A contractor watches over electrical substations and chemical plants for their owners. Its staff now walk the same rounds day and night to read meters and look for hot joints. It needs an outdoor wheeled inspection robot that drives these rounds by itself, stops at stored places, aims a zoom camera and a thermal camera, and returns to its dock. It must read meters in rain and at night. It shares the paths with people, who must be able to stop it by hand. It works outside explosive zones.

Site guards, not technicians, look after it. They must be able to change the battery and do all regular cleaning from outside, with one hand tool at most.

The maker is a sheet-metal and machining shop. No single tool may cost more than €10,000, and two fitters do the assembly.

| Item | Target or limit |
|---|---|
| Volume | 150 a year |
| Cost, parts and labour | €20,000 |
| Length, width | 1,050 mm, 700 mm |
| Height, at any camera angle | 1,100 mm |
| Path on which it turns round | 1,300 mm wide |
| Mass | 90 kg |
| Ground clearance | 50 mm |
| Speed; ramp | 1 m/s; 20° |
| Supply; mean power | 48 V; 120 W |
| Run per charge, driving half and aiming a quarter of the time | 8 h |
| Cameras | up to 0.5 kg each, lenses at least 700 mm up |
| Aim | any heading without unwinding, 75° up and down, return within 0.2° |
| Weather | IP55, 0 to 40 °C, surfaces to 60 °C in the sun |
| Touching an obstacle at 0.15 m/s | stops within 15 mm |
| Existing docks | 55 V, 10 A; two sprung contacts 64 mm apart, 250 mm above the ground, on an arm 100 wide, 30 high and 180 long |

The designer's answer:

**What the rounds ask of the wheels**

I size the wheel drives at the 90 kg limit. The ramp asks 90 × 9.81 × sin 20° × 0.155 / 4 = 11.7 N m of each wheel, on tyres of 310 mm.

Turning decides more. A steered layout with a 450 mm wheelbase and a 35° lock turns about a point 450 / tan 35° = 643 mm from its inner rear wheel. Its outer front wheel then runs on a circle of 2.5 m, and the path is 1.3 m. So the wheels are fixed, each has its own drive, and the robot turns on the spot by skidding.

There are no springs, so on rough ground two diagonal wheels may carry everything, 441 N each. At a friction of 0.8 each is dragged sideways with 353 N. To overcome that takes at most 353 × 225 / 257.5 × 0.155 = 48 N m for a moment.

**Four drives and a battery in one low tub**

A 48 V, 200 W servo with a 40:1 reducer gives 0.64 × 40 × 0.9 = 23 N m, with a 60 N m peak. At 3,000 rpm the robot does 1.2 m/s. Each servo has a spring-applied brake.

With brake and encoder a servo is 125 mm long. Two of them across the tub would take 250 of its 325 mm inside, before any gearbox, and leave no bay for the battery. I therefore use right-angle reducers and lay the motors lengthwise. Front and rear motors end 20 mm apart, and the 168 mm wide battery lies between the two rows.

The reducer's hollow output should carry no wheel load. Each C45 axle runs in two 6205 bearings in its own aluminium housing, 27 mm apart between centres. In the diagonal case the outer bearing takes about 3.3 kN, against a static rating of 7.8 kN. At its keyway the axle sees 71 N m of bending, or 111 MPa on 642 mm³. The notches there and at the shoulder, and the drive torque, must still be added and checked against C45's fatigue strength.

The tub is welded from 2.5 mm sheet. Its sides, which carry the wheels, are S355; the rest is S235.

**Eight hours, and a battery that guards can change**

The electronics take 91 W while the speaker is silent. Driving adds 45 W for half of the time and aiming 16 W for a quarter, so the mean is 118 W. A 48 V, 25 Ah lithium iron phosphate pack gives 960 Wh at 80% depth, or 8.1 h.

The pack slides out through a door in the rear wall, held by six M5 screws. Its top passes 4.5 mm under the bumper. It plugs itself into a floating connector, so there is no lead to handle. The charging contacts sit above the door, where the dock's arm reaches them over the bumper and under the shell.

**Touching things gently**

Each end has a bent steel tube with a bought contact edge, 20 mm deep. The edge switches after 2 mm. In the 50 ms that relay and brakes need, the robot moves 7.5 mm, and it then brakes in 1.4 mm: 11 mm in all. A sprung bumper would need guides and switches to do the same.

The edges and the stop button act through a two-channel safety relay, with no processor in between. At patrol speed the lidar and the sonars have to stop the robot. They do so through software, which is too little among people: a safety-rated outdoor scanner must watch the way ahead and act on the same relay. Its place and price are to be worked out, and so is its draw, as the energy sum leaves only 2 W.

**A skin that carries little**

An injection mould for a shell of about 860 × 530 mm would break the €10,000 limit. The three shells are formed from ASA sheet, 2.5 mm thick, over simple tools. This asks for drafted sides and rounded edges, and the openings are routed afterwards.

Formed plastic is a poor base for a mast. A 6 mm aluminium deck on ten posts carries most of the electronics, and bridges on it carry the mast and the lidar through openings in the covers.

The upper skin is divided ahead of the mast. With the lidar and eight cover screws off, the front cover lifts and the deck lies open while the mast stays up. One large cover would mean taking off the mast and the head for every repair.

ASA grows more than steel. At the outer posts, 314 mm from the middle, 40 K makes a difference of about 1.0 mm. The posts stand in slots that leave 1.25 mm each way and point at the middle.

**Cooling air without rain**

Two 60 mm fans draw through louvres and a foam filter on each side. Each filter stands in a cassette that pulls down in the 40 mm between tub and tyre, after two thumb screws. The foot of each duct has a drain hole. Foam seals the seam and a gutter lies under the joint of the covers.

**Aiming two cameras from a mast**

Raising the whole hull to lift the lenses would raise the weight too. A short extruded mast does it instead. The mast stands at the rear, but even with the centre of mass 50 mm behind the middle, the robot would tip backwards on the ramp only if it lay above 175 / tan 20° = 481 mm; battery and motors lie below 200 mm.

The cameras sit in separate housings on both ends of one tilt shaft, with the drives in the body between them. With 0.5 kg at each window, 73 and 54 mm ahead of the axis, the cameras ask 0.6 N m of the tilt.

A spur gear would need a brake that draws power. A worm with a lead angle of 3.8° holds by itself. A stepper, a 2:1 belt and a 60-tooth wheel leave 0.065 × 120 × 0.4 = 3.1 N m at 40°/s. The same drive serves pan and tilt, which saves a second set of parts.

Each worm slides into mesh to a backlash of 0.03 mm, which is 0.07° at the wheel's 24 mm radius. Encoders read the outputs. A tolerance ring slips at 6 N m, or about 38 N by hand on a hood's outer side, before the teeth suffer.

A slip ring lets the head turn endlessly. A wiper and two lamps serve the zoom camera.

**How 150 a year are made**

- The tub, the deck and the supports on it are laser-cut, and bent where they need a fold.
- Axles, hubs and housings are turned; the head's plates, plinth and collar are milled.
- The mast, head cover and camera tubes are sawn from extruded profile, with screw ports in the mast and the cover.
- Small curved pieces such as ducts, gutters and sensor mouths are printed in nylon, which needs no tool.
- Only the louvre blades and camera hoods are moulded. They are small enough for cheap moulds, and have draft.

Motors, reducers, bearings, worm wheels, tyres, sensors and all electronics but two circuit boards are bought.

**Leads, assembly and service**

The motors' power and encoder leads stay in the tub; brake leads, supply and data rise through windows in the deck. The head's leads run inside the mast to a connector on a hatch. The front cover, lidar and zoom camera's face each have a plug and a service loop.

The tub is welded and coated first. Then come bumpers, drives and battery bay, lower shell and deck, electronics, rear cover, mast and head. The front cover, lidar and wheels follow, and the battery goes in last.

**Check against the brief**

*Size.* Met: 935 mm long, 634 mm wide over the bumper caps, and about 995 mm high at the worst tilt. It turns in a circle of about 1,095 mm. Clearance is 59 mm under the drain valves. The edges to be added along the flanks may widen it by 66 mm at most; its circle then stays within 2 × √(350² + 468²) = 1,169 mm.

*Mass.* To be weighed. The pieces add up to about 80 kg. That is under 90 kg, but leaves out the scanner, the added edges, the second stop button and the thermal wiper, which must share the 10 kg left.

*Driving.* Speed is met at 1.2 m/s. Torque for the ramp is met; grip and brakes on it are to be tested.

*Energy.* The 48 V are met. The 118 W and 8.1 h are calculated without the safety scanner and leave hardly any margin. A scanner draws more than the 2 W left, so with it both limits are missed until the other electronics save the difference. Both are to be tested, above all at 0 °C. A robot that never halts runs for about 7 h.

*Cameras.* Load, heading and tilt (90° each way) are met. Reading meters in rain and at night is not shown: how far the 2 W lamp reaches is to be worked out, and the wiper tested. The lenses are 812 mm up at worst, looking straight down. The 0.2° return is to be tested, as the mast's sway adds to the backlash.

*Weather.* IP55 and the temperature range are to be tested. A hull that breathes through foam is its weak spot; if spray passes, the ducts need baffles.

*Touch.* At the bumpers 11 mm by calculation, to be tested; missed below them and along the flanks. The 11 mm take a friction of 0.8 on level ground; the speed allowed on a wet ramp is to be worked out. The edges feel only what they meet at a height of 198 to 218 mm, and the flanks have none. A foot can thus get under a tyre, and a turn can strike a leg unfelt. Contact edges must also run along the flanks past the bumpers' ends, and low before and behind the tyres; how low the ramp and the 50 mm of clearance let them hang, and whether the filter cassettes still come out between them, is to be worked out. They stop in time only from 0.15 m/s, so no turn may swing the robot's ends sideways faster than that.

*Stop by hand.* Met only near the tail, where the one button stands. From the front it is about 840 mm off, behind lidar and mast; the nose must get a second one.

*Docks and service.* The docks are met: the contacts are 64 mm apart and 250 mm up, and the arm passes 17 mm above the bumper and 15 mm below the shell. The intake filters need no tool and the battery needs one hexagon key, which meets the guards' needs there. Cleaning is missed at one place: the foam in the upper louvres is reached only from inside, with the front cover off. Their blades must get a collar with a gasket and snap in instead of being bonded, so that a guard can pull them out with the foam; the spray test must cover that joint. The flank leans more at each higher row, so how collars from one mould can seal and latch at all three is to be worked out.

*Volume and cost.* The processes suit 150 a year. The cost is not worked out; formed shells, printed small parts and the shared head drive serve it. Nor are the tools priced: forming tools, moulds and dies need quotes within €10,000 each. The hours of two fitters for 150 a year are still to be added up.

Three more weak spots stay open. The plinth hides about 19° astern from the lidar, which the tail's sonars and camera must cover; any gap between them is to be worked out. Skidding wears the tyres, whose life is to be tested. The thermal window has no wiper and must get one, as water hides heat.

The model below still lacks the scanner, the power saving that it calls for, the added edges, the second stop button, the thermal wiper and the snap-in blades, and must not be released without them.

design.py (build123d, millimetres) builds the pieces and their assembly, and ends with product, the parts list, where each made piece names the folder of its shop programs. Its other words: bodies: what moves as one, the first standing still; joins: how the copies of a body hold; joints: a tree, each at 0 in the pose drawn; couples: gears, screws, belts and cables; rolls: how it runs on the floor; cables: drawn only; order: each copy with the way it comes from, and how far; show: about six seconds of the product at work; along: threaded on before the wire is fixed; bends: pressed aside as the other moves; yearly: how many are made in a year; spec: the ratings, loads, sizes and flows of such a product; drives: what moves each axis; tools: tool points with their payload; unit: two parts of one bought reducer or screw. Part 1 of 6:

FILE: design.py
import functools
import math

from build123d import *


# ---------------------------------------------------------------- Sizes. The nose points to -y, and +x is the robot's left.
WHEELBASE, TRACK, TYRE_D, TYRE_W = 450, 515, 310, 105
AXLE_Z = TYRE_D / 2
MAST_Y, LIDAR_Y, TILT_Z = 250, -255, 879
SIDES = (-1, 1)

PITCH = {2: 0.4, 3: 0.5, 4: 0.7, 5: 0.8, 6: 1, 8: 1.25}
CLEARANCE = {2: 2.4, 3: 3.4, 4: 4.5, 5: 5.5, 6: 6.6, 8: 9}
CAP_HEAD = {2: 3.8, 3: 5.5, 4: 7, 5: 8.5, 6: 10, 8: 13}
BUTTON_HEAD = {3: 5.7, 4: 7.6, 5: 9.5, 6: 10.5, 8: 14}
CLINCH = {4: (5.4, 7.9, 2), 5: (6.4, 8.7, 2), 6: (8.7, 11, 4)}  # shank, body, height
PORT_THREAD = {3: 8, 6: 16}  # depth in the screw ports of extruded profiles
PRESS, LIGHT_PRESS = 0.02, 0.01  # interference of a bearing's outer ring in its seat, N7 and K7
STEEL, ALLOY = 2.5, 3  # the usual sheet thicknesses; a sheet is bent at a radius of its own thickness, unless it has another
FOAM_GASKET, DOOR_GASKET, THIN_GASKET, HEAD_GASKET = (3, 2), (5, 3.5), (1.5, 1.2), (3, 2.5)  # as cut, and the gap that each is squeezed into
SHUT_OFF, ROOT_R = 3, 1.1  # mouldings: the draft of walls beside which the mould's halves shut on each other, and the radius of inside corners
CORD, CORD_GROOVE = 2, (2.6, 1.5)  # O-rings between faces, and their grooves' width and depth

# Tub
TUB_X, TUB_Y, TUB_LOW, TUB_LIP, SHELL_FLOOR = 165, 292, 64, 29, 280
TUB_FLOOR, TUB_TOP = TUB_LOW + STEEL, SHELL_FLOOR - FOAM_GASKET[1]
TUB_MOUTH, TUB_GASKET = (2 * (TUB_X - TUB_LIP), 2 * (TUB_Y - STEEL - TUB_LIP)), (320, 580, 8)
BELLY_LINE = [(side * (TUB_Y - STEEL / 2), z) for side, z in ((-1, TUB_TOP), (-1, TUB_LOW + STEEL / 2), (1, TUB_LOW + STEEL / 2), (1, TUB_TOP))]
SIDE_LINE = [(TUB_X - STEEL / 2, TUB_FLOOR), (TUB_X - STEEL / 2, TUB_TOP - STEEL / 2), (TUB_X - TUB_LIP, TUB_TOP - STEEL / 2)]
SIDE_BEND = 4  # the sides carry the wheels, and are of S355
POST_X, POST_YS, POST_D, POST_SPIGOT, POST_SLOT = 149, (-276, -120, 0, 120, 276), 16, 12, (14.5, 12.5)  # the outer posts stand in the tub's corners
POSTS = [(side * POST_X, y) for side in SIDES for y in POST_YS]
SWITCH_SPOT, FUSE_X, FUSE_ZS, SWITCH_L, FUSE_L, PANEL_HOLE = (-132, 228), 132, (250, 214), 32, 45, 22.3  # the converters' fuse, and the charging fuse
CHARGE_Z, CHARGE_BLOCK, CHARGE_PITCH, CHARGE_SCREWS, CHARGE_BUSH = 250, (130, 44, 14), 64, 112, (18, 6)
CONTACT_HEAD, CONTACT_FLATS, CONTACT_SINK, CONTACT_SHANK, CONTACT_RING = (28, 7), 24, 2, 12, (9.5, 1.5)
EYELET_T, EYELET_BARREL, CONE_WASHER = 1, (13, 12), (8.4, 18, 2)  # the barrel's offset and length; DIN 6796, M8
RIB_X, RIB_W, DRAIN_YS = 107.5, 27, (-255, 270)

# Bumpers
BAR_Y, BAR_Z, BAR_SECTION, BAR_WALL = 440, 208, (15, 20), 2
BAR_KNEE, BAR_END, BAR_SWEEP, BAR_R = 162, 147, 8, 200
EDGE_SECTION, EDGE_R, EDGE_WALL, EDGE_TRAVEL, EDGE_SWITCH = (20, 20), 9, 1.5, 13, 3
STAY_X, STAY_T, STAY_SCREW_ZS, STAY_KNEE = 100, 12, (249, 269), (368, 267)
BAR_TAB, STAY_FOOT, TAB_SCREWS = (48, 16, 6), (48, 20, 5), 30  # welded to the bar's back and to the stay's tip
STAY_TIP = BAR_Y - BAR_SECTION[0] / 2 - BAR_TAB[2] - STAY_FOOT[2]
BAR_LEAD_X, LEAD_X, LEAD_Z, LEAD_HOLE, GROMMET_HOLE, GROMMET_BORE = 60, 86, 268, 5, 10, 2.8  # the contact edges' leads, which their grommets grip

# Wheel drives. Their z runs outward along the axle from the tub's side, their x toward the robot's middle.
WHEEL_MID = TRACK / 2 - TUB_X
REDUCER, REDUCER_SCREWS, MOTOR_X, SERVO, SERVO_PCD = 70, 56, 90, 60, 70
MOTOR_Z = -STEEL - REDUCER / 2
SERVO_L, BRAKE_L, ENCODER_L, INPUT_SCREW_Z, WHEEL_RATIO = 75, 30, 20, -20, 40
WHEEL_BEARING, WHEEL_BEARING_ZS, WHEEL_SEAL = (25, 52, 15), (9, 36), (32, 45, 7)  # 6205
HOUSING_L, HOUSING_D, HOUSING_FLANGE, HOUSING_RING = 61, 64, (96, 10), 88
AXLE_D, AXLE_ENDS, KEY, KEY_DEPTH, KEY_ZS = 20, (-42, 89), (6, 30), 3.5, (-21, 70)  # DIN 6885 keys
KEYWAY_R = AXLE_D / 2 + 2.8
HUB_D, HUB_FLANGE, HUB_PILOT, HUB_PCD, HUB_SEAT, HUB_WASHER_T = 68, 13, 30, 52, 90, 4
# Wheels; radius and height over the wheel's middle, along the middle of the sheet
RIM_T, DISH_T, BEAD_R, BEAD_Z, RIM_HOLE = 1.5, 2.5, 76, 43, 30.2  # six-inch rim
RIM_LINE = [(RIM_HOLE / 2, RIM_T / 2), (43, RIM_T / 2), (52, 22), (BEAD_R - RIM_T / 2, 22), (BEAD_R - RIM_T / 2, BEAD_Z + RIM_T / 2), (82, BEAD_Z + RIM_T / 2)]
DISH_LINE = [(RIM_HOLE / 2, RIM_T + DISH_T / 2), (39, RIM_T + DISH_T / 2), (46.5, 27), (51, 28)]
RIM_BEND, DISH_BEND, BEAD_GRIP, TREAD_PITCHES, TREAD_FOOT = 2, 2.5, 1, 30, 110
CASING = [(86, 52), (100, TYRE_W / 2), (114, 51), (126, 47), (135, 41), (142, 33), (147, 22), (150, 0)]
TREAD = [(116, 48), (127, 50.5), (137, 46), (145, 38), (151, 26), (TYRE_D / 2, 0)]
TREAD_BLOCKS = [[(-12, 30), (-3, 25), (12, 31), (13, 39), (8, 44), (8, 56), (-11, 56), (-12, 44), (-9, 39)], [(-13, 4), (-3, 0), (13, 5), (11, 13), (14, 20), (0, 26), (-14, 20), (-10, 12)]]  # shoulder, middle

# Battery bay. The battery slides out through a door in the rear wall, under the bumper.
BATTERY, BATTERY_Y, BATTERY_GAP, RUNNER, RUNNER_SINK, TRAY_LIP, TRAY_STUDS = (168, 430, 112), 35, 5, (20, 12), 9, 40, (120, 360)
BATTERY_Z, BATTERY_YS = TUB_FLOOR + ALLOY + RUNNER[1], [BATTERY_Y + side * BATTERY[1] / 2 for side in SIDES]
DOCK_Z, DOCK_NOSE, DOCK_DEPTH, DOCK_FLOAT, LOOM_Z = 140, (36, 16, 4), 15, 2.5, 286  # the battery's connector, and the height at which its leads run back
TRAY_LINE = [(side * (BATTERY[0] / 2 + ALLOY), z) for side, z in ((-1, TUB_FLOOR + TRAY_LIP), (-1, TUB_FLOOR + ALLOY / 2), (1, TUB_FLOOR + ALLOY / 2), (1, TUB_FLOOR + TRAY_LIP))]
BRIDGE_W, BRIDGE_T, BRIDGE_Z, BRIDGE_FOOT, FLANGE_XS, FLANGE_ZS = 156, 4, 228, 29, (-60, 0, 60), (201, 214)  # its rear flange: lower edge, screws
BRIDGE_Y = BATTERY_YS[0] - BATTERY_GAP
TRAY_SPOTS = [(i * TRAY_STUDS[0] / 2, BATTERY_Y + j * TRAY_STUDS[1] / 2) for i in SIDES for j in SIDES]
FOOT_SPOTS = [(side * TRAY_STUDS[0] / 2, BRIDGE_Y - BRIDGE_FOOT + 10) for side in SIDES]
DOOR, DOOR_WAY, DOOR_T, DOOR_Z, DOOR_SCREWS, PAD_X = (216, 138, 8), (176, 120, 6), 4, 139, (196, 48), 60
DOOR_POST = (7.1, STEEL + DOOR_GASKET[1])  # self-clinching standoffs, M5, pressed in from inside
CLAMP_W, CLAMP_PAD, CLAMP_REACH, CLAMP_ZS, CLAMP_STUDS = 40, 2, 32, (139, 148, 165), 20  # heights of its foot's edge, its studs and its web

# Shells
WALL, SEAM_Z, SEAM_GAP, SEAM_DRAFT, SPLIT_Y, SPLIT_GAP = 2.5, 360, 1, 3, 168, 0.6
GUTTER_YS, GUTTER_DEPTH, GUTTER_T, GUTTER_SILL = (159, 166, 172, 181), 3, 3, 3  # front edge, channel from and to, rear edge
SEAM_SEAL_LOW, SEAM_SEAL_T = 352, 3
# The seam from the nose to the tail: x, y, and above it the height at which the facet begins and its lean
SEAM = [(0, -421, 393, 15), (55, -420, 394, 15), (105, -417, 396, 16), (136, -411, 398, 18), (163, -392, 396, 19), (194, -360, 386, 19),
        (222, -327, 375, 20), (237, -294, 371, 20), (245, -240, 370, 19), (251, -170, 372, 17), (257, -70, 385, 14), (261, 50, 440, 10),
        (263, SPLIT_Y + SPLIT_GAP / 2, 500, 8), (263, 270, 530, 8), (260, 345, 540, 8), (243, 398, 540, 8), (198, 425, 540, 8), (110, 433, 540, 8), (0, 435, 540, 8)]
SEAM_PLAN, SPINE_Y = [row[:2] for row in SEAM], 190
# The crown's arches: y, half width at their foot, height of the top, fullness across, fullness upward
CROWN_FOOT = 330
CROWN = [(-450, 250, 446, 6, 1.1), (-400, 253, 459, 5.4, 1.1), (-320, 260, 481, 4.4, 1.12), (-200, 266, 507, 3.9, 1.2), (-60, 257, 525, 3.7, 1.55),
         (100, 249, 535, 3.5, 2), (240, 247, 537, 3.4, 2.3), (320, 245, 534, 3.6, 2.7), (375, 240, 528, 3.9, 3.2), (408, 230, 518, 4, 3.4),
         (428, 214, 500, 4, 3.4), (445, 184, 464, 4, 3.4)]
HAUNCH_X, HAUNCH_Y, HAUNCH_R = 260, (-230, 414), 80  # the crease along the flanks: half width, ends, corner radius
HAUNCH_Z, HAUNCH_RISE, HAUNCH_LEAN = 377, 6, 52  # its height at y = 0, its angle of rise, the lean of the ledge above it
ROOF_PLAN, ROOF_RISE = [(0, -152), (40, -148), (64, -130), (74, -80), (76, 0), (72, 90), (58, 170), (35, 215), (0, 225)], 3
RIDGE_X, RIDGE_R, RIDGE = 97, 16, [(-215, -3), (-180, 3), (-130, 4), (-60, 3.5), (30, 2), (130, -2)]  # y, height over the crown
PAD_Z, DOME_Y, DOME_Z, LIDAR_SEAT = 542, 102, 539, 480
SHELF, SHELF_Z = [(172, 215), (172, 332), (262, 402), (262, 92)], 465
ANTENNAS, ANTENNA_FOOT, ANTENNA_STUD, STUD_HOLE = [(182, 325), (182, 296), (186, 267)], [(9, 0), (9, 1)], 14, 12.3
ANTENNA_PLATE, ANTENNA_PLATE_AT = (36, 92, 6), (188, 296)
STOP_Y, STOP_Z, STOP_POCKET = 375, 505, (120, 120, 20)
CONSOLE, CONSOLE_L = [(-44, 385), (44, 370), (44, 400)], 26  # reset button, the brakes' release switch and their recovery inlet, beside the stop button
# The lower shell: height, inset from the seam, further inset at the tail
UNDERSIDE = [(376, -1, 0), (360, 0, 0), (344, 1.3, 0), (329, 4, 0), (317, 8, 3), (307, 14, 14), (299, 22, 32), (292, 31, 50), (286, 42, 63), (280, 56, 70), (273, 75, 70)]
FLOOR_R, ROOF_R, POCKET_R, FLUTE_EDGE_R = 20, 6, 5, 4  # outside radii of the formed edges
WHEEL_WELL, FLOOR_OPENING = [(166, 100), (203, 168), (300, 203)], (262, 520, 40)  # x and radius; width, length, corner
GRILLE_AT, GRILLE_PITCH, GRILLE_HOLE = (-209, 405), 10, 3
LOUVRE_W, UPPER_LOUVRES, LOWER_LOUVRES = 10, (140, 12, 442, 16, 12, 7), (104, 0, 308, 14, 20, 4)  # length, y and z of the middle one, pitch, stem, rise
LOUVRE_ROOF, LOUVRE_ENDS, LOUVRE_DRAFT = 2.2, 16, 0.6  # a blade's roof, what both ends take from its outlet, and the draft of stem and room
SLOT_DEPTH = 22
SONAR_X, PORT_Z, PORT_D, LAMP_Z, LAMP_D, CUP, CUP_Z = 87, 420, 42, 388, 14, (104, 30), 329

# Deck and what stands on it
DECK_LOW, DECK_TOP, DECK_INSET, COVER_POST = 358, 364, 4.5, 50
FLUTE_R, FLUTE_IN = 6, 10  # screw flutes: radius, axis inside the skin
COVER_SLEEVE, COVER_HOLE, HOOD_SLEEVE = (4.2, 5.5, 10, 0.8), 7.5, (3.1, 4, 6, 0.5)  # compression limiters: bore, body, flange and its thickness
FLUTES = [(-278, DECK_TOP), (0, DECK_TOP), (148, DECK_TOP + COVER_POST), (248, DECK_TOP)]  # y, underside of the floor
CLIP_X, CLIP_W, CLIP_FOOT, CLIP_HIGH, CLIP_SCREWS, CLIP_GRIP = 88, 16, 24, 21, (16, 13), WALL + 0.04
DECK_WINDOWS = [(0, -347, 280, 74), (0, -120, 160, 104), (0, -36, 300, 40), (0, 87, 300, 34), (0, 250, 240, 116), (0, 360, 340, 72), (0, -205, 200, 36),
                *[(side * x, y, w, l) for side in SIDES for x, y, w, l in ((200, -117, 72, 94), (204, 101, 80, 62), (214, 238, 60, 120), (188, -292, 46, 66), (70, -266, 60, 56))]]
EAR, EAR_T, SOCKET, SOCKET_Z = 12, 3, (15, 6, 10), 12
# Bought units: case, screws
COMPUTER, ROUTER, CONVERTER, RELAY, INERTIAL, SPEAKER = ((170, 120, 50), 4), ((100, 70, 28), 2), ((64, 64, 32), 2), ((70, 64, 56), 2), ((40, 40, 20), 2), ((54, 24, 66), 2)
DRIVER, CONTACTOR, DIODE, SHUNT, PRECHARGE, SONAR_BOX = ((120, 110, 38), 4), ((44, 42, 56), 2), ((44, 26, 28), 2), ((70, 50, 28), 2), ((50, 28, 20), 2), ((64, 36, 24), 2)
COMPUTER_AT, ROUTER_AT, INERTIAL_AT = Location((0, -120, DECK_TOP)), Location((66, 27, DECK_TOP)), Location((0, LIDAR_Y, DECK_TOP))
CONVERTER_AT, RELAY_AT = [Location((x, 142, DECK_TOP)) for x in (-92, 0)], Location((92, 142, DECK_TOP))
SPEAKER_AT, DRIVER_AT = Location((-203, GRILLE_AT[0], DECK_TOP), (0, 0, -90)), [Location((0, y, BRIDGE_Z)) for y in (-125, 75)]
CONTACTOR_AT, DIODE_AT = [Location((side * 40, 205, BRIDGE_Z)) for side in SIDES]
DOCK = ((44, 24, 18), 2)
SHUNT_AT, DOCK_AT, PRECHARGE_AT = [Location((0, BRIDGE_Y - BRIDGE_T, z), (90, 0, 0)) for z in (185, DOCK_Z, 100)]
SONAR_BOX_AT, COVER_SOCKET_AT, COVER_PLUG_ZS = Location((-124, -112, DECK_TOP), (0, 0, 90)), Location((124, -112, DECK_TOP)), (4, 16, 44)  # flange, thread, plug
FAN, FAN_X, FAN_SCREWS, COWL = (60, 25), 198, 50, (3, 26, 2)  # the cowl's plate, height and wall
DUCT_XS, DUCT_Y, DUCT_T, DUCT_DRAIN = (159, 252), 62, 2.5, (202, 3)
# The intake filters stand in cassettes that pull down out of the ducts, between the tyres
FILTER, FILTER_X, FILTER_Z, FILTER_LAND, FILTER_SINK = (110, 52, 10), 186, 313, 2, 9.4
CASSETTE, CASSETTE_TOP, CASSETTE_FLANGE, CASSETTE_FLANGE_T, CASSETTE_SCREWS, CASSETTE_STOP = (12, 116, 3), 342, (24, 154, 6), 3, 136, 9
CASSETTE_WAY, INSERT = (CASSETTE[0] + 0.8, CASSETTE[1] + 0.8, CASSETTE[2] + 0.4), (5, 6)
CONTROL_BOARD, CONTROL_AT, BOARD_T, BOARD_R, BOARD_EDGE, STANDOFF = (110, 76), (-68, 27), 1.6, 2, 4.5, 10
CONTROL_PLUGS = {"supply": (-38, 32), "right fan": (-24, 31), "left fan": (-12, 31), "head": (2, 31), "relay": (19, 31), "battery": (35, 31), "stop": (49, 10), "release": (49, -8),
                 "recovery": (-49, -8), "sonars": (-36, -31), "range sensor": (-21, -31), "lamp": (-9, -31), "drivers": (6, -31), "brakes": (21, -31), "computer": (36, -31)}
PLUG_H, ROUTER_PLUGS = 6, [(x, 22, ROUTER[0][2] + 6) for x in (-10, -25, -40, 10, 25, 40)]
MAST_HAT, MAST_HAT_W, MAST_FEET = (68, 122, 162), 112, (276, 88)  # half widths of top, legs and feet; width; screws
MAST_HAT_T, MAST_HAT_BEND = 6, 9  # of the same plate as the deck
LIDAR_HAT, LIDAR_HAT_W, LIDAR_FEET = (64, 100, 130), 112, (236, 80)

# Lidar and mast
LIDAR_D, LIDAR_BANDS, LIDAR_DOWELS, PEDESTAL_D, PEDESTAL_H = 102, (18, 39, 19), 88.9, 108, 35  # 1/4-20 screw and two dowels
LUGS, LUG_R, LUG_H, LUG_SINK, PEDESTAL_ROOM, PLUG_COVER, PLUG_SCREWS, PLUG_WAY = 92, 11, 13, 6, (76, 27), (56, 38, 59), (36, 25), (12, 16)
PEDESTAL_Z, PEDESTAL_RIBS, PEDESTAL_EDGE, PLUG_NOTCH = LIDAR_SEAT + FOAM_GASKET[1], (122, 8), 1, 22
DOWEL_SLOT = (6.2, 4.2)  # length and width; each support has a reamed hole for one dowel and this slot for the other
FOOT_H, PEDESTAL_FOOT, FOOT_PLAY = WALL + FOAM_GASKET[1], 11, 1.5  # pedestal and plinth stand on their supports, through gasket and cover
LIDAR_PLUG_ZS = (3, 11, 21)  # flange, thread, plug
MAST, MAST_WALL, MAST_PORTS, MAST_ZS = (114, 100, 6), 3, (100, 74), (556, 753)
PLINTH, PLINTH_H, PLINTH_Z, PLINTH_NOTCH, PLINTH_NOTCH_AT = (152, 136, 20), 36, PAD_Z + FOAM_GASKET[1], (24, 36, 6), (80, 62)
PLINTH_FOOT, PLINTH_GASKET, PLINTH_SCREWS, PLINTH_DOWELS, MAST_SCREW_SINK, MAST_WAY = (114, 92, 8), (134, 120, 16), (66, 76), 90, 9, 36
COLLAR_RING, MAST_CABLES, HEAD_SLEEVE, HEAD_CONNECTOR = 84, [(-6, 0), (3, 5), (3, -5)], 10, (26, 44, 24)
HATCH, HATCH_Z, HATCH_SCREWS, HATCH_WINDOW = (88, 90, 3), 695, (48, 74), (36, 58)
HATCH_NOTCH, HATCH_NOTCH_AT = 20, (-48, -28)
COLLAR, COLLAR_ZS, SPACER, SPACER_T, SOCKET_PLAY, HEAD_WAY = (128, 114, 10), (748, 766), (120, 94, 5), 11.5, 0.8, 80  # the play takes the extruded mast's tolerance and its sealant

# Head
BASE_Z = COLLAR_ZS[1] + SPACER_T + HEAD_GASKET[1]
BASE_FLANGE, BASE_FLANGE_T, BASE_H, SPIGOT_D, SPIGOT_L, SPIGOT_PCD = (118, 92, 5), 8, 32, 78, 16.5, 70
BASE_STEP = (84, 90, 24)
PAN_BEARING, PAN_BEARING_Z, PAN_SPRING, PAN_SEAL = (35, 62, 14), -8.5, (54, 61, 1.5), (42, 55, 7)  # 6007; the lower one's height over the base's underside
BASE_CLIP, PAN_SHIM = (55, 65, 2), (50, 61.8, 0.5)  # DIN 472, 62, at its mean width; DIN 988
NECK_PILOT, NECK_BORE, NECK_PCD, SHAFT_D, SHAFT_BORE, SPINDLE_FLANGE, SLIP_RING_PCD = 26, 22.5, 34.5, 20, 12, 5, 35
BODY_X, BODY_YS, BODY_ZS, BODY_WALL, FLOOR_T, BODY_CHAMFERS = 44, (-50, 94), (821, 926), 3, 10, (8, 4)
FLOOR_Z = BODY_ZS[0] + FLOOR_T
CHEEK_T, CHEEK_EDGE, CHEEK_BOSS, TILT_BEARING, TILT_SEAL = 6, 2, 38, (20, 32, 7), (20, 28, 4)  # 6804
COVER_PLAY, COVER_LEAD_IN, CHEEK_CORD, CHEEK_GROOVE, CHEEK_LIP, CHEEK_CORD_R = 0.05, 0.4, 1.5, (2, 1.1), 0.8, 4  # the seals of the head's cover
FLOOR_SCREWS, VENT_AT = [(y, BODY_ZS[0] + 5.5) for y in (-30, 72)], (35, 46)
COVER_PORTS = [(y, z) for y in (BODY_YS[0] + 6.5, BODY_YS[1] - 6.5) for z in (FLOOR_Z + 8, BODY_ZS[1] - 10)]
HEAD_BOARD, HEAD_BOARD_AT = (60, 76), (51.5, 880)
HEAD_PLUGS = {"pan encoder": (-24, -20), "slip ring": (-24, -8), "thermal": (-24, 3), "zoom": (-24, 12), "tilt encoder": (-24, 23), "pan motor": (10, -31), "tilt motor": (10, 15), "face": (10, 33)}
RING_L, READER, READER_Y, READER_SCREWS = 7, (22, 10, 7), -24, 14
# Worm drives. Their z runs along the worm, their x away from the wheel, their y away from the wall that carries them.
MODULE, TEETH, WORM_D, WORM_L, BACKLASH, WHEEL_STEPS = 0.8, 60, 12, 16, 0.03, (2, 8, 8)  # boss, teeth, hub
SLIP_SEAT, SLIP_WAVES, SLIP_T, SLIP_GRIP = (22, 10), 20, 0.3, 0.1  # tolerance ring
WORM_LEAD, WORM_CENTRES = math.pi * MODULE, (MODULE * TEETH + WORM_D) / 2
WORM_Y, STEPPER_AT, STEPPER, STEPPER_SCREWS = RING_L + WHEEL_STEPS[0] + WHEEL_STEPS[1] / 2, (30.3, 22), (42, 28), 31  # NEMA 17
PLATE_ZS, PLATE_EDGE, BLOCK_ZS, BLOCK_X, SPINE_XS, SPINE_T = (24, 30), 11, (-22, -15), 9, (-9, 2.5), 5
BRACKET_FOOT_ZS, BRACKET_KNEE, BRACKET_R = (-17, -7), 20, 6.2
BRACKET_SCREWS, BRACKET_HOLE = [(39, -12), (39, 27)], (4, 7, 3)  # x and z; hole, counterbore and its depth, in which the bracket slides to set the mesh
GUIDE_AT, GUIDE_L, GUIDE_SLOT, GUIDE_TRAVEL = (-3.5, 17), 8, (4.05, 3.3), (-0.5, 2.5)  # a dowel under the worm, and the width, depth and travel of its slot
KEEPER_SCREWS, KEEPER, KEEPER_T, SHIM = [(-7.8, 20.8), (6.4, 4.1)], (14, 20), 1.5, (10, 15.9, 0.2)
STEPPER_PILOT, BELT_SET, PULLEY_FLAT = 22.2, 2, 2  # the stepper slides by BELT_SET to tension its belt
NEAR_BEARING, FAR_BEARING, PULLEY_TEETH, PULLEY_Z, PULLEY_HUB, BELT_W = (5, 16, 5), (5, 14, 5), (16, 32), 31, 4.5, 6  # 625, 605, GT2
NEAR_Z, FAR_RELIEF = PLATE_ZS[1] - SHIM[2] - NEAR_BEARING[2], 11
# Camera housings, measured from the point where the tilt axis meets their middle plane
CAMERA_X, CAMERA, CAMERA_WALL, CAMERA_R, CAMERA_BACK, THERMAL_FRONT, ZOOM_FRONT = 96.5, 87, 3, 6, 75, -54, -73
LID_T, LID_SPIGOT, LID_SCREW, TUBE_MOUTH = 4, 8, 4.5, (81.6, 81.6, 3.2)  # the extruded tubes' mouths are milled to size
TILT_HUB, TILT_HUB_PCD, TILT_PILOT, SHAFT_END, TILT_HUB_SEAL, TILT_HUB_RING = (52, 9), 39, (30, 5.5), 68, (20, 26, 4), 44
TILT_KEY, TILT_KEY_DEPTH, TILT_KEY_X, TILT_KEYWAY_R, TILT_CLIP = (5, 10, 3), 1.9, 60, 11.2, (19, 23.5, 1.2)  # DIN 6885-3; DIN 471, at its mean width
TILT_RANGE, TILT_PLAY, STOP_R, STOP_GROOVE = 90, 0.2, 32, (9.5, 2.5)  # the stop screw's radius from the axis; its groove's width and depth
THERMAL_EYE, ZOOM_EYE, LAMPS, WIPER_AT = (-11, 40), (-1, 46), [(-19.5, 31, 16), (18.5, 29, 12)], (30.5, -29)
SLED_Z, SLED_W, SLED_SCREWS, MODULE_SCREWS, FACE_CONNECTOR, FACE_CONNECTOR_Z = -31, 44, (28, -14), (10, 40), (16, 10, 10), 30
MICRO_SERVO, SERVO_EARS, SERVO_SPLINE, SERVO_SPACER, SERVO_TOP = (12, 23, 26), (-8.5, 19.5), (4.8, 4), 18, 12.5  # the last two behind the zoom camera's face
SPLINE_TEETH, SPLINE_DEPTH = 20, 0.25
LEAF, LEAF_R, LEAF_ROOT, LEAF_L, LEAF_DIP, LEAF_CURL, LEAF_FREE = (5, 0.3), 1.3, (-4, 5), 40, 2, 280, 12  # the wiper's spring: strip, inside radius, its flat's ends, length, angles
BLADE_L, HOLDER_W, HOLDER_ZS, BLADE_HEAD, BLADE_PIN, BLADE_PIN_HOLE = 42, 6, (2, 4.3), (1.8, 1.2), (2.5, 8), 2.6
HOOD = [(-102, 58, 61), (-55, 60.5, 68), (-15, 61.5, 70), (25, 60.5, 69), (73, 57, 63)]  # y, outer side, top
HOOD_WAIST = 15  # the height at which the outer side holds; the skirt leans about it by SHUT_OFF
HOOD_T, HOOD_RIB, HOOD_POSTS = 2.2, (-72, 66), [(-31, -33), (28, -20), (14, 45)]
HOOD_SIDE = [(-97, 75), (-95, -31), (-77, -25), (48, 3), (64, 21), (68, 50), (68.5, 75)]
HOOD_PLAN = [(-CAMERA / 2, 71), (-CAMERA / 2, -80), (10, -100), (70, -100), (70, 71)]

UP, DOWN = (Align.CENTER, Align.CENTER, Align.MIN), (Align.CENTER, Align.CENTER, Align.MAX)
X, Y, Z = Vector(1, 0, 0), Vector(0, 1, 0), Vector(0, 0, 1)


# ---------------------------------------------------------------- Features that many pieces share
def tan(degrees):
    return math.tan(math.radians(degrees))


def facing(origin, way, across=None):
    """A place whose z points that way."""
    return Plane(origin, x_dir=across, z_dir=way).location


def over(z):
    """Turned over, at that height."""
    return Location((0, 0, z), (180, 0, 0))


def corners(width, length, z=0.0, y=0.0):
    return [(i * width / 2, y + j * length / 2, z) for j in SIDES for i in SIDES]


def circle_of(diameter, count, z=0.0, start=0.0):
    return [Vector(diameter / 2, 0, z).rotate(Axis.Z, start + 360 * k / count) for k in range(count)]


def both(shape):
    return [shape, shape.mirror(Plane.YZ)]


def turned(profile):
    """A body of revolution about z from its (radius, z) outline."""
    with BuildPart() as part:
        with BuildSketch(Plane.XZ):
            Polygon(*profile, align=None)
        revolve(axis=Axis.Z)
    return part.part


def sleeve(bore, outside, low, high):
    return turned([(bore / 2, low), (outside / 2, low), (outside / 2, high), (bore / 2, high)])


def slab(outline, low, high):
    """An upright block on a (width, length, corner radius) outline."""
    with BuildPart() as part:
        with BuildSketch(Plane.XY.offset(low)):
            RectangleRounded(*outline)
        extrude(amount=high - low)
    return part.part


def blended(sketch, radius):
    """The outline with its inside corners rounded, as a mill leaves them."""
    return Face(sketch.face().outer_wire().offset_2d(radius).offset_2d(-radius))


def brick(xs, ys, zs):
    return Solid.make_box(xs[1] - xs[0], ys[1] - ys[0], zs[1] - zs[0], Plane((xs[0], ys[0], zs[0])))


def drilled(d, depth):
    return sleeve(0, d, -depth, 0)


def tapped(m, depth):
    """A blind thread; its core hole goes three pitches deeper and ends in the drill's point."""
    core, deep = (m - PITCH[m]) / 2, depth + 3 * PITCH[m]
    return turned([(0, 0), (m / 2, 0), (m / 2, -depth), (core, -depth), (core, -deep), (0, -deep - core / tan(59))])


def counterbored(m, d, sink, depth):
    return turned([(0, 0), (d / 2, 0), (d / 2, -sink), (CLEARANCE[m] / 2, -sink), (CLEARANCE[m] / 2, -depth), (0, -depth)])


def countersunk(m, depth):
    """For an ISO 10642 head, 2.24 d across."""
    return turned([(0, 0), (1.12 * m, 0), (CLEARANCE[m] / 2, CLEARANCE[m] / 2 - 1.12 * m), (CLEARANCE[m] / 2, -depth), (0, -depth)])


def cut(tool, *places):
    """Takes the tool out of the part being built, at each place."""
    with Locations(*places or [(0, 0, 0)]):
        add(tool, mode=Mode.SUBTRACT)


def beside(line, distance):
    """The corners of a line that runs at that distance to the left of the given one."""
    ways = [(Vector(b) - Vector(a)).normalized() for a, b in zip(line, line[1:])]
    pairs = zip(ways[:1] + ways, ways + ways[-1:])
    return [Vector(p) + Z.cross(a + b) * (distance / (1 + a.dot(b))) for p, (a, b) in zip(line, pairs)]


def sheet_face(line, side, t, radius):
    """One face of a sheet whose middle follows the line, bent at that inside radius."""
    turns = [math.copysign(1, (Vector(b) - Vector(a)).cross(Vector(c) - Vector(b)).Z) for a, b, c in zip(line, line[1:], line[2:])]
    with BuildLine() as face:
        FilletPolyline(*beside(line, side * t / 2), radius=[radius + t * (turn != side) for turn in turns])
    return face.wire()


def sheet_section(line, t, radius):
    left, right = (sheet_face(line, side, t, radius) for side in (1, -1))
    ends = [Edge.make_line(beside(line, t / 2)[k], beside(line, -t / 2)[k]) for k in (0, -1)]
    return Face(Wire([*left.edges(), *right.edges(), *ends]))


def folded(line, plane, width, t, radius=None):
    """A strip of sheet, bent along the line on that plane."""
    section = plane * sheet_section(line, t, radius or t)
    with BuildPart() as part:
        extrude(section, amount=width / 2, both=True)
    return part.part


def hat_line(widths, low, high, t):
    """The middle line of a bridge with feet, from half its widths at the top, the legs and the feet."""
    top, legs, feet = widths
    half = [(top, high - t / 2), (legs, low + t / 2), (feet, low + t / 2)]
    return [(-u, v) for u, v in half[::-1]] + half


def ear_places(unit, at=Location(), z=0.0):
    """The screw holes of a bought unit in a case."""
    (length, width, _), screws = unit
    return [at * Location((side * (length + EAR) / 2, y, z)) for side in SIDES for y in ((0,) if screws == 2 else (15 - width / 2, width / 2 - 15))]


def board_holes(board, z=0.0):
    return corners(board[0] - 2 * BOARD_EDGE, board[1] - 2 * BOARD_EDGE, z)


# ---------------------------------------------------------------- Standard parts
def socket_screw(d, length, head, top, depth):
    """A shank under a head of that outline, with its hexagon socket."""
    tip = min(0.12 * d, 0.6)
    with BuildPart() as part:
        add(turned([(0, -length), (d / 2 - tip, -length), (d / 2, tip - length), *head, (0, top)]))
        with BuildSketch(Plane.XY.offset(top)):
            RegularPolygon(0.25 * d if top == 0 and len(head) == 1 else 0.33 * d, 6, major_radius=False)
        extrude(amount=-depth, mode=Mode.SUBTRACT)
    return part.part


@functools.cache
def make_cap_screw(d, length):
    """ISO 4762"""
    r = CAP_HEAD[d] / 2
    return socket_screw(d, length, [(d / 2, 0), (r, 0), (r, 0.9 * d), (0.9 * r, d)], d, 0.55 * d)


@functools.cache
def make_button_screw(d, length):
    """ISO 7380"""
    r = BUTTON_HEAD[d] / 2
    return socket_screw(d, length, [(d / 2, 0), (r, 0), (r, 0.08 * d), (0.9 * r, 0.22 * d), (0.7 * r, 0.42 * d), (0.45 * r, 0.55 * d)], 0.55 * d, 0.35 * d)


@functools.cache
def make_flat_screw(d, length):
    """ISO 10642"""
    return socket_screw(d, length, [(d / 2, -0.62 * d), (1.12 * d, 0)], 0, 0.44 * d)


@functools.cache
def make_set_screw(d, length):
    """ISO 4026"""
    return socket_screw(d, length, [(d / 2, 0)], 0, 0.39 * d)


def make_nut(d, flats, height):
    with BuildPart() as part:
        with BuildSketch():
            RegularPolygon(flats / 2, 6, major_radius=False)
            Circle(d / 2, mode=Mode.SUBTRACT)
        extrude(amount=height)
    return part.part


def make_lock_nut():
    """ISO 7040, M5"""
    with BuildPart() as part:
        add(make_nut(5, 8, 4.7))
        add(turned([(2.5, 4.7), (3.75, 4.7), (3.2, 6.2), (2.5, 6.2)]))
    return part.part


def make_clinch_stud():
    """M5 x 16; its head lies flush in the sheet at z = 0."""
    return turned([(0, 0), (2.5, 0), (2.5, 15.4), (1.9, 16), (0, 16)])


def make_clinch_nut(m):
    shank, body, height = CLINCH[m]
    return turned([(m / 2, -0.9), (shank / 2, -0.9), (shank / 2, 0), (body / 2, 0), (body / 2, height), (m / 2, height)])


def make_standoff(m, flats, length):
    """Hexagon pillar: a stud below z = 0, a thread in its top."""
    with BuildPart() as part:
        with BuildSketch():
            RegularPolygon(flats / 2, 6, major_radius=False)
        extrude(amount=length)
        Cylinder(m / 2, 6, align=DOWN)
        cut(drilled(m, 2.5 * m), (0, 0, length))
    return part.part


def make_inner_ring(bearing):
    bore, outside, width = bearing
    return sleeve(bore, bore + 0.32 * (outside - bore), 0, width)


def make_outer_ring(bearing):
    """With its balls and seals, which stand back from the faces."""
    bore, outside, width = bearing
    inner, rim = bore / 2 + 0.16 * (outside - bore) + 0.05, outside / 2 - 0.14 * (outside - bore)
    return turned([(inner, 0.3), (rim, 0.3), (rim, 0), (outside / 2, 0), (outside / 2, width), (rim, width), (rim, width - 0.3), (inner, width - 0.3)])


def make_lip_seal(seal, grip=0.0):
    """DIN 3760; its open side is at z = 0, and its lip is drawn that far into the shaft."""
    shaft, outside, width = seal[0] / 2, seal[1] / 2, seal[2]
    return turned([(outside, 0), (outside, width), (shaft + 0.8, width), (shaft + 0.8, 0.6 * width), (shaft - grip, 0.3 * width), (shaft - grip, 0.2 * width),
                   (shaft + 1.6, 0.2 * width), (shaft + 1.6, 0.7 * width), (outside - 1.2, 0.7 * width), (outside - 1.2, 0)])


def make_circlip(bore, outside, t):
    with BuildPart() as part:
        add(sleeve(bore, outside, 0, t))
        cut(brick((0, outside), (-4, 4), (0, t)))
    return part.part


def make_o_ring(bore, cord):
    with BuildPart() as part:
        Torus((bore + cord) / 2, cord / 2)
    return part.part


def make_dowel(length, d=4):
    """ISO 2338"""
    r, lead = d / 2, d / 10
    return turned([(0, 0), (r - lead, 0), (r, lead), (r, length - lead), (r - lead, length), (0, length)])


def make_thumb_screw():
    """DIN 653, M4 x 12"""
    return turned([(0, -12), (1.5, -12), (2, -11.5), (2, 0), (8, 0), (8, 3), (7.5, 3.5), (0, 3.5)])


def make_limiter(sizes, length):
    """A flanged sleeve that takes a screw's clamp past a plastic wall; its flange lies on z = 0."""
    bore, body, flange, t = sizes
    return turned([(bore / 2, -length), (body / 2, -length), (body / 2, 0), (flange / 2, 0), (flange / 2, t), (bore / 2, t)])


def make_split_grommet(hole, length, cables, spots):
    """Seals a way and grips the cables in it; it is a little larger than its hole."""
    with BuildPart() as part:
        add(sleeve(0, hole + 0.6, -length, 0))
        cut(drilled(cables, length), *spots)
    return part.part


def make_cased_unit(unit, fins=0):
    """A bought electrical unit: its case on a plate with ears, with fins on top if it runs warm, and a row of sockets on both sides."""
    (length, width, height), _ = unit
    with BuildPart() as part:
        add(slab((length + 2 * EAR, width, 3), 0, EAR_T))
        add(slab((length, width, 2), EAR_T, height))
        cut(drilled(CLEARANCE[4], EAR_T), *ear_places(unit, z=EAR_T))
        if fins:
            with Locations((0, 0, height)), GridLocations(length / (fins + 1), 0, fins, 1):
                Box(0.55 * length / (fins + 1), width, 8, align=DOWN, mode=Mode.SUBTRACT)
        with Locations((0, 0, SOCKET_Z)), GridLocations(20, width, int(length // 22), 2):
            Box(*SOCKET)
    return part.part


# ---------------------------------------------------------------- Tub, bumpers and battery bay
def wall_places(xs, zs, end, depth=0.0):
    """Places on the tub's front (-1) or rear (1) wall, facing out."""
    return [facing((x, end * (TUB_Y - depth), z), end * Y, X) for x in xs for z in zs]


DOOR_AT = wall_places([0], [DOOR_Z], 1)[0]
DOOR_SPOTS = [(side * DOOR_SCREWS[0] / 2, row * DOOR_SCREWS[1]) for side in SIDES for row in (-1, 0, 1)]
SWITCH_AT, FUSES_AT, CHARGE_AT = wall_places(SWITCH_SPOT[:1], SWITCH_SPOT[1:], 1)[0], wall_places([FUSE_X], FUSE_ZS, 1), wall_places([0], [CHARGE_Z], 1)[0]
CHARGE_SPOTS = [(side * CHARGE_SCREWS / 2, 0) for side in SIDES]
CONTACTS_AT = [CHARGE_AT * Pos(side * CHARGE_PITCH / 2, 0, CHARGE_BLOCK[2] - CONTACT_SINK) for side in SIDES]


def make_tub_belly():
    """Its long cut edges end flush with the sides, in the corner welds, which are dressed round before the coat."""
    with BuildPart() as part:
        add(folded(BELLY_LINE, Plane.YZ, 2 * TUB_X, STEEL))
        cut(drilled(5, STEEL), *[(*spot, TUB_FLOOR) for spot in TRAY_SPOTS + FOOT_SPOTS])
        for end in SIDES:
            cut(drilled(CLEARANCE[6], STEEL), *wall_places((-STAY_X, STAY_X), STAY_SCREW_ZS, end))
            cut(drilled(GROMMET_HOLE, STEEL), *wall_places([end * LEAD_X], [LEAD_Z], end))
        cut(slab(DOOR_WAY, -STEEL, 0), DOOR_AT)
        cut(drilled(DOOR_POST[0], STEEL), *[DOOR_AT * Pos(*spot) for spot in DOOR_SPOTS])
        cut(drilled(CLEARANCE[4], STEEL), *wall_places(FLANGE_XS, FLANGE_ZS[1:], 1))
        cut(drilled(PANEL_HOLE, STEEL), SWITCH_AT, *FUSES_AT)
        cut(drilled(GROMMET_HOLE, STEEL), *[(0, y, TUB_FLOOR) for y in DRAIN_YS])
        cut(drilled(CHARGE_BUSH[0] + 0.5, STEEL), *wall_places((-CHARGE_PITCH / 2, CHARGE_PITCH / 2), [CHARGE_Z], 1))
        cut(drilled(CLINCH[4][0], STEEL), *[CHARGE_AT * Pos(*spot) for spot in CHARGE_SPOTS])
    return part.part


def make_tub_side():
    with BuildPart() as part:
        add(folded(SIDE_LINE, Plane.XZ, 2 * (TUB_Y - STEEL), STEEL, SIDE_BEND))
        fillet(part.edges().filter_by(Axis.X).group_by(Axis.Z)[0], STEEL + 0.5)
        for end in SIDES:
            axle = facing((TUB_X, end * WHEELBASE / 2, AXLE_Z), X, Y)
            cut(drilled(WHEEL_BEARING[1] + 0.5, STEEL), axle)
            cut(drilled(CLEARANCE[6], STEEL), *[axle * Location(p) for p in corners(REDUCER_SCREWS, REDUCER_SCREWS)])
        cut(drilled(CLINCH[6][0], STEEL), *[(POST_X, y, TUB_TOP) for y in POST_YS])
    return part.part


def make_tub_rim():
    """Joins the sides' lips along an end wall, which it stiffens behind the bumper."""
    with BuildPart() as part:
        Box(TUB_MOUTH[0], TUB_LIP, STEEL, align=UP)
    return part.part


def make_tub_rib():
    """Stands from floor to rim behind a bumper stay. It lies flat: its x runs in from the end wall, its y up from the floor."""
    height, relief = TUB_TOP - STEEL - TUB_FLOOR, 2 * STEEL
    with BuildPart() as part:
        with BuildSketch():
            Polygon((relief, 0), (RIB_W, 0), (RIB_W, height), (0, height), (0, relief), align=None)
        extrude(amount=STEEL / 2, both=True)
    return part.part


def make_drain_valve():
    """A duckbill in a grommet: water runs out, and spray does not come in."""
    r = GROMMET_HOLE / 2
    return turned([(2.5, 0.8), (r + 1, 0.8), (r + 1, 0), (r, 0), (r, -STEEL), (r + 1.5, -STEEL), (r + 1.5, -STEEL - 1), (1.5, -STEEL - 5), (0, -STEEL - 5), (0, -STEEL - 4), (2.5, -STEEL - 2)])


def make_tub_gasket():
    with BuildPart() as part:
        add(slab(TUB_GASKET, 0, FOAM_GASKET[0]))
        cut(slab((*TUB_MOUTH, 2), 0, FOAM_GASKET[0]))
        cut(drilled(POST_SPIGOT, FOAM_GASKET[0]), *[(*spot, FOAM_GASKET[0]) for spot in POSTS])
    return part.part


def bar_corners():
    """The middle line of a bumper bar, which faces +y."""
    tip = Vector(BAR_KNEE, 0) + Vector(BAR_END, 0).rotate(Axis.Z, -BAR_SWEEP)
    return [(-tip.X, tip.Y), (-BAR_KNEE, 0), (BAR_KNEE, 0), (tip.X, tip.Y)]


def along_bar(profile):
    """Sweeps a profile, whose x points out of the bumper, along the bar."""
    with BuildPart() as part:
        with BuildLine() as path:
            FilletPolyline(*bar_corners(), radius=BAR_R)
        start, heading = Vector(bar_corners()[0]), X.rotate(Axis.Z, BAR_SWEEP)
        with BuildSketch(Plane(start, x_dir=Z.cross(heading), z_dir=heading)):
            add(profile)
        sweep(path=path.wire())
    return part.part


def make_bumper_bar():
    depth, height = BAR_SECTION
    with BuildSketch() as section:
        RectangleRounded(depth, height, 2 * BAR_WALL)
        RectangleRounded(depth - 2 * BAR_WALL, height - 2 * BAR_WALL, BAR_WALL, mode=Mode.SUBTRACT)
    with BuildPart() as part:
        add(along_bar(section.sketch))
        cut(drilled(LEAD_HOLE, depth), facing((BAR_LEAD_X, depth / 2, 0), Y))
    return part.part


def bumper_plate(sizes, hole):
    width, height, t = sizes
    with BuildPart() as part:
        add(slab((width, height, 2), 0, t))
        cut(drilled(hole, t), *[(side * TAB_SCREWS / 2, 0, t) for side in SIDES])
    return part.part


def make_bar_tab():
    """Carries the bar's threads, so that the tube stays whole where it is bent most."""
    return bumper_plate(BAR_TAB, 5)


def make_stay_foot():
    return bumper_plate(STAY_FOOT, CLEARANCE[5])


def edge_outline(back):
    """From back to the contact edge's rounded nose."""
    with BuildSketch() as outline:
        with Locations((back, 0)):
            Rectangle(BAR_SECTION[0] / 2 + EDGE_SECTION[0] - back, EDGE_SECTION[1], align=(Align.MIN, Align.CENTER))
        fillet(outline.vertices().group_by(Axis.X)[-1], EDGE_R)
    return outline.sketch


def make_contact_edge():
    """The chamber in its nose switches after 2; the hollow behind it then folds up while the robot stops."""
    back = BAR_SECTION[0] / 2
    outline = edge_outline(back)
    with BuildSketch() as hollow:
        add(outline)
        offset(amount=-EDGE_WALL)
        with Locations((back + EDGE_WALL, 0)):
            Rectangle(EDGE_TRAVEL, EDGE_SECTION[1], align=(Align.MIN, Align.CENTER), mode=Mode.INTERSECT)
        with Locations((back + EDGE_SECTION[0] - EDGE_WALL - EDGE_SWITCH / 2, 0)):
            Circle(EDGE_SWITCH / 2)
    return along_bar(outline - hollow.sketch)


def make_bar_cap():
    """Lies flush with the bar and its contact edge. Its plug points to -z, and its x out of the bumper."""
    depth, height = BAR_SECTION
    outline = edge_outline(-depth / 2)
    with BuildPart() as part:
        extrude(outline, amount=6, dir=Z)
        fillet(part.edges().filter_by(Axis.Z).group_by(Axis.X)[0], 2 * BAR_WALL)
        fillet(part.edges().group_by(Axis.Z)[-1], 1.5)
        add(slab((depth - 2 * BAR_WALL, height - 2 * BAR_WALL, BAR_WALL), -12, 0))
    return part.part

def make_bumper_stay():
    """Lies flat: its x is the distance from the robot's middle, its y the height."""
    tip, (knee, knee_z), top = STAY_TIP, STAY_KNEE, SHELL_FLOOR - 1
    low, high, foot = BAR_Z - BAR_SECTION[1] / 2, BAR_Z + BAR_SECTION[1] / 2, STAY_SCREW_ZS[0] - 9
    with BuildPart() as part:
        with BuildSketch(Plane.XY.offset(-STAY_T / 2)) as outline:
            Polygon((TUB_Y, foot), (TUB_Y + 20, foot), (TUB_Y + 32, top - 17), (knee - 16, top - 17), (tip - 7, low), (tip, low), (tip, high),
                    (knee, knee_z), (knee, top), (TUB_Y, top), align=None)
            fillet([v for v in outline.vertices() if TUB_Y < v.X < tip], 6)
        extrude(amount=STAY_T)
        cut(tapped(6, 12), *[facing((TUB_Y, z, 0), -X) for z in STAY_SCREW_ZS])
    return part.part


def make_grommet(hole, t, bore):
    r = hole / 2
    return turned([(bore / 2, 1.5), (r + 1.5, 1.5), (r + 1.5, 0), (r, 0), (r, -t), (r + 1, -t), (r, -t - 1.5), (bore / 2, -t - 1.5)])


def make_cable_bush(hole, length):
    """Lines a hole that leads pass through; its collar lies on z = 0."""
    r = hole / 2 - 0.03
    return turned([(r - 0.75, 1), (r + 1, 1), (r + 1, 0), (r, 0), (r, -length), (r - 0.75, -length)])


CONTACT_SEAT, CONTACT_LEAD_IN = (CONTACT_HEAD[0] + 2, CONTACT_FLATS + 0.2, 4.5), 0.6


def make_charging_block():
    """Its bushes pass through the tub's wall at z = 0, where it is bedded in sealant. Its pockets hold the contacts by their flats."""
    width, height, t = CHARGE_BLOCK
    floor, r = t - CONTACT_SINK, CONTACT_SHANK / 2
    with BuildPart() as part:
        add(slab((width, height, 8), 0, t))
        with GridLocations(CHARGE_PITCH, 0, 2, 1):
            Cylinder(CHARGE_BUSH[0] / 2, CHARGE_BUSH[1], align=DOWN)
            add(slab(CONTACT_SEAT, floor, t), mode=Mode.SUBTRACT)
            add(turned([(0, floor), (r + CONTACT_LEAD_IN, floor), (r, floor - CONTACT_LEAD_IN), (r, -CHARGE_BUSH[1]), (0, -CHARGE_BUSH[1])]), mode=Mode.SUBTRACT)
        cut(counterbored(4, 8, 5, t), *[(*spot, t) for spot in CHARGE_SPOTS])
    return part.part


CONTACT_SHOULDER, CONTACT_R = CONTACT_SINK - CHARGE_BLOCK[2] - CHARGE_BUSH[1] - 0.1, CONTACT_SHANK / 2 - 0.05
CONTACT_THREAD, CONTACT_GROOVE = (CONTACT_SHOULDER - 2, -30), (4.85, -6, -4)  # M8; the O-ring's root radius and flanks
CONTACT_PROFILE = [(0, CONTACT_HEAD[1]), (CONTACT_HEAD[0] / 2 - 1, CONTACT_HEAD[1]), (CONTACT_HEAD[0] / 2, CONTACT_HEAD[1] - 1), (CONTACT_HEAD[0] / 2, 0), (CONTACT_R, 0),
                   (CONTACT_R, CONTACT_SHOULDER + 0.3), (CONTACT_R - 0.3, CONTACT_SHOULDER), (4, CONTACT_SHOULDER), (4, CONTACT_THREAD[1] + 1), (3, CONTACT_THREAD[1]), (0, CONTACT_THREAD[1])]


def make_charging_contact():
    """Its shoulder stands 0.1 beyond the block's bush, so that the nut clamps washer and eyelet on copper, and no plastic lies in the joint."""
    with BuildPart() as part:
        add(turned(CONTACT_PROFILE))
        Box(2 * CONTACT_HEAD[0], CONTACT_FLATS, -2 * CONTACT_THREAD[1], mode=Mode.INTERSECT)
        cut(sleeve(2 * CONTACT_GROOVE[0], CONTACT_SHANK, *CONTACT_GROOVE[1:]))
    return part.part


def make_eyelet():
    """A ring terminal whose barrel is bent along its stud."""
    offset_y, length = EYELET_BARREL
    with BuildPart() as part:
        with BuildSketch():
            Circle(7.5)
            SlotCenterPoint((0, offset_y / 2), (0, 0), 6)
            Circle(CONE_WASHER[0] / 2, mode=Mode.SUBTRACT)
        extrude(amount=EYELET_T)
        with Locations((0, offset_y)):
            Cylinder(2.5, length, align=UP)
    return part.part


def make_main_switch():
    with BuildPart() as part:
        add(turned([(0, -SWITCH_L), (11, -SWITCH_L), (11, 0), (20, 0), (20, 6), (15, 10), (0, 10)]))
        add(slab((40, 10, 4), 10, 24))
    return part.part


def make_fuse_holder():
    """Its cap unscrews from outside."""
    return turned([(0, -FUSE_L), (11, -FUSE_L), (11, 0), (15, 0), (15, 4), (12, 4), (12, 19), (11, 20), (0, 20)])


def make_reset_button():
    return studded([(8, 0), (8, 2), (4.5, 2), (4.5, 4), (0, 4)], CONSOLE_L)


def make_release_switch():
    with BuildPart() as part:
        add(studded([(8, 0), (8, 3), (7, 4), (0, 4)], CONSOLE_L))
        cut(brick((-0.8, 0.8), (-3, 3), (-4, 4)))
    return part.part


def make_recovery_inlet():
    """With its cap screwed on."""
    return studded([(9, 0), (9, 3), (6, 3), (6, 4), (7.5, 4), (7.5, 13), (6.5, 14), (0, 14)], CONSOLE_L)


def make_battery_tray():
    with BuildPart() as part:
        add(folded(TRAY_LINE, Plane.XZ, BATTERY[1], ALLOY))
        cut(drilled(CLEARANCE[5], ALLOY), *corners(*TRAY_STUDS, TUB_FLOOR + ALLOY))
        cut(slab((TRAY_STUDS[0] - 2 * RUNNER[0], TRAY_STUDS[1], 15), TUB_FLOOR, TUB_FLOOR + ALLOY))
    return part.part


def make_battery_runner():
    """Lifts the battery to the door's sill; its nuts lie sunk."""
    with BuildPart() as part:
        Box(RUNNER[0], BATTERY[1], RUNNER[1], align=DOWN)
        cut(counterbored(5, 13, RUNNER_SINK, RUNNER[1]), *[(0, side * TRAY_STUDS[1] / 2) for side in SIDES])
    return part.part


BRIDGE_LINE = [(BRIDGE_Y - BRIDGE_FOOT, TUB_FLOOR + BRIDGE_T / 2), *[(BRIDGE_Y - BRIDGE_T / 2, z) for z in (TUB_FLOOR + BRIDGE_T / 2, BRIDGE_Z - BRIDGE_T / 2)],
               *[(TUB_Y - STEEL - BRIDGE_T / 2, z) for z in (BRIDGE_Z - BRIDGE_T / 2, FLANGE_ZS[0])]]


def bridge_screw_places(z=0.0):
    units = [(DRIVER, DRIVER_AT[0]), (DRIVER, DRIVER_AT[1]), (CONTACTOR, CONTACTOR_AT), (DIODE, DIODE_AT), (SHUNT, SHUNT_AT), (PRECHARGE, PRECHARGE_AT), (DOCK, DOCK_AT)]
    return [p for unit, at in units for p in ear_places(unit, at, z)]


def make_battery_bridge():
    """Stands on the floor ahead of the battery, and is screwed to the rear wall above the door."""
    with BuildPart() as part:
        add(folded(BRIDGE_LINE, Plane.YZ, BRIDGE_W, BRIDGE_T))
        cut(drilled(CLEARANCE[5] + 1, BRIDGE_T), *[(*spot, TUB_FLOOR + BRIDGE_T) for spot in FOOT_SPOTS])
        cut(slab((DOCK_NOSE[0] + 2 * DOCK_FLOAT, DOCK_NOSE[1] + 2 * DOCK_FLOAT, DOCK_NOSE[2]), -BRIDGE_T, 0), DOCK_AT)
        cut(drilled(4, BRIDGE_T), *bridge_screw_places(), *wall_places(FLANGE_XS, FLANGE_ZS[1:], 1, STEEL))
    return part.part


def make_battery_connector():
    """Its nose floats in its case, and reaches through the bridge's leg into the battery, which plugs itself as it slides home."""
    length, width, height = DOCK[0]
    with BuildPart() as part:
        add(slab(DOCK_NOSE, -BRIDGE_T - BATTERY_GAP - DOCK_DEPTH, 0))
        chamfer(part.edges().group_by(Axis.Z)[0], DOCK_FLOAT)
        add(slab((length + 2 * EAR, width, 3), 0, EAR_T))
        add(slab((length, width, 2), EAR_T, height))
        cut(drilled(CLEARANCE[4], EAR_T), *ear_places(DOCK, z=EAR_T))
    return part.part


def make_battery():
    """With its socket sunk in the front face, and a handle on the rear face."""
    back = BATTERY[1] / 2
    with BuildPart() as part:
        Box(*BATTERY, align=UP)
        fillet(part.edges(), 4)
        cut(slab([size + 0.2 for size in DOCK_NOSE], -DOCK_DEPTH - 1, 0), facing((0, -back, DOCK_Z - BATTERY_Z), -Y, X))
        add(brick((-38, 38), (back, back + 34), (26, 38)))
        cut(brick((-32, 32), (back, back + 26), (26, 38)))
    return part.part


def make_battery_pad():
    """Foam in the bridge's corner, as it is squeezed against the battery's front and top; its mouth is bevelled."""
    top, roof = BATTERY_Z + BATTERY[2], BRIDGE_Z - BRIDGE_T
    with BuildPart() as part:
        with BuildSketch(Plane.YZ) as outline:
            Polygon((BRIDGE_Y, top - 70), (BATTERY_YS[0], top - 70), (BATTERY_YS[0], top), (BRIDGE_Y + 70, top), (BRIDGE_Y + 110, roof), (BRIDGE_Y, roof), align=None)
            fillet(outline.vertices().group_by(Axis.X)[0].sort_by(Axis.Y)[-1], BRIDGE_T + 1)
        extrude(amount=14, both=True)
    return part.part


DOOR_Y, CLAMP_Y, CLAMP_Z = TUB_Y + DOOR_GASKET[1], BATTERY_YS[1] + CLAMP_PAD, BATTERY_Z + BATTERY[2] + CLAMP_PAD
CLAMP_LINE = [*[(DOOR_Y - STEEL / 2, z) for z in CLAMP_ZS[::2]], *[(CLAMP_Y + STEEL / 2, z) for z in (CLAMP_ZS[2], CLAMP_Z + STEEL / 2)], (CLAMP_Y - CLAMP_REACH, CLAMP_Z + STEEL / 2)]


def clamp_stud_places(xs, y):
    """On the studs of the clamps at xs, facing into the tub."""
    return [facing((x + side * CLAMP_STUDS / 2, y, CLAMP_ZS[1]), -Y) for x in xs for side in SIDES]


def make_battery_clamp():
    """The door's screws drive it against the battery's rear face, and its lip holds that end down."""
    with BuildPart() as part:
        add(folded(CLAMP_LINE, Plane.YZ, CLAMP_W, STEEL))
        cut(drilled(CLEARANCE[5], STEEL), *clamp_stud_places([0], DOOR_Y - STEEL))
    return part.part


def make_door_pad():
    """Lines a clamp's corner, as the battery squeezes it; its mouth is bevelled."""
    back, top, mouth, low = BATTERY_YS[1], CLAMP_Z - CLAMP_PAD, CLAMP_Y - CLAMP_REACH, CLAMP_ZS[2] + 2 * STEEL
    with BuildPart() as part:
        with BuildSketch(Plane.YZ) as outline:
            Polygon((back, low), (CLAMP_Y, low), (CLAMP_Y, CLAMP_Z), (mouth, CLAMP_Z), (mouth + 8, top), (back, top), align=None)
            fillet(outline.vertices().group_by(Axis.X)[-1].sort_by(Axis.Y)[-1], STEEL)
        extrude(amount=CLAMP_W / 2, both=True)
    return part.part


def make_battery_door():
    with BuildPart() as part:
        add(slab(DOOR, 0, DOOR_T))
        cut(drilled(CLEARANCE[5], DOOR_T), *[(*spot, DOOR_T) for spot in DOOR_SPOTS])
        cut(drilled(5, DOOR_T), *[(side * PAD_X + end * CLAMP_STUDS / 2, DOOR_Z - CLAMP_ZS[1], DOOR_T) for side in SIDES for end in SIDES])
    return part.part
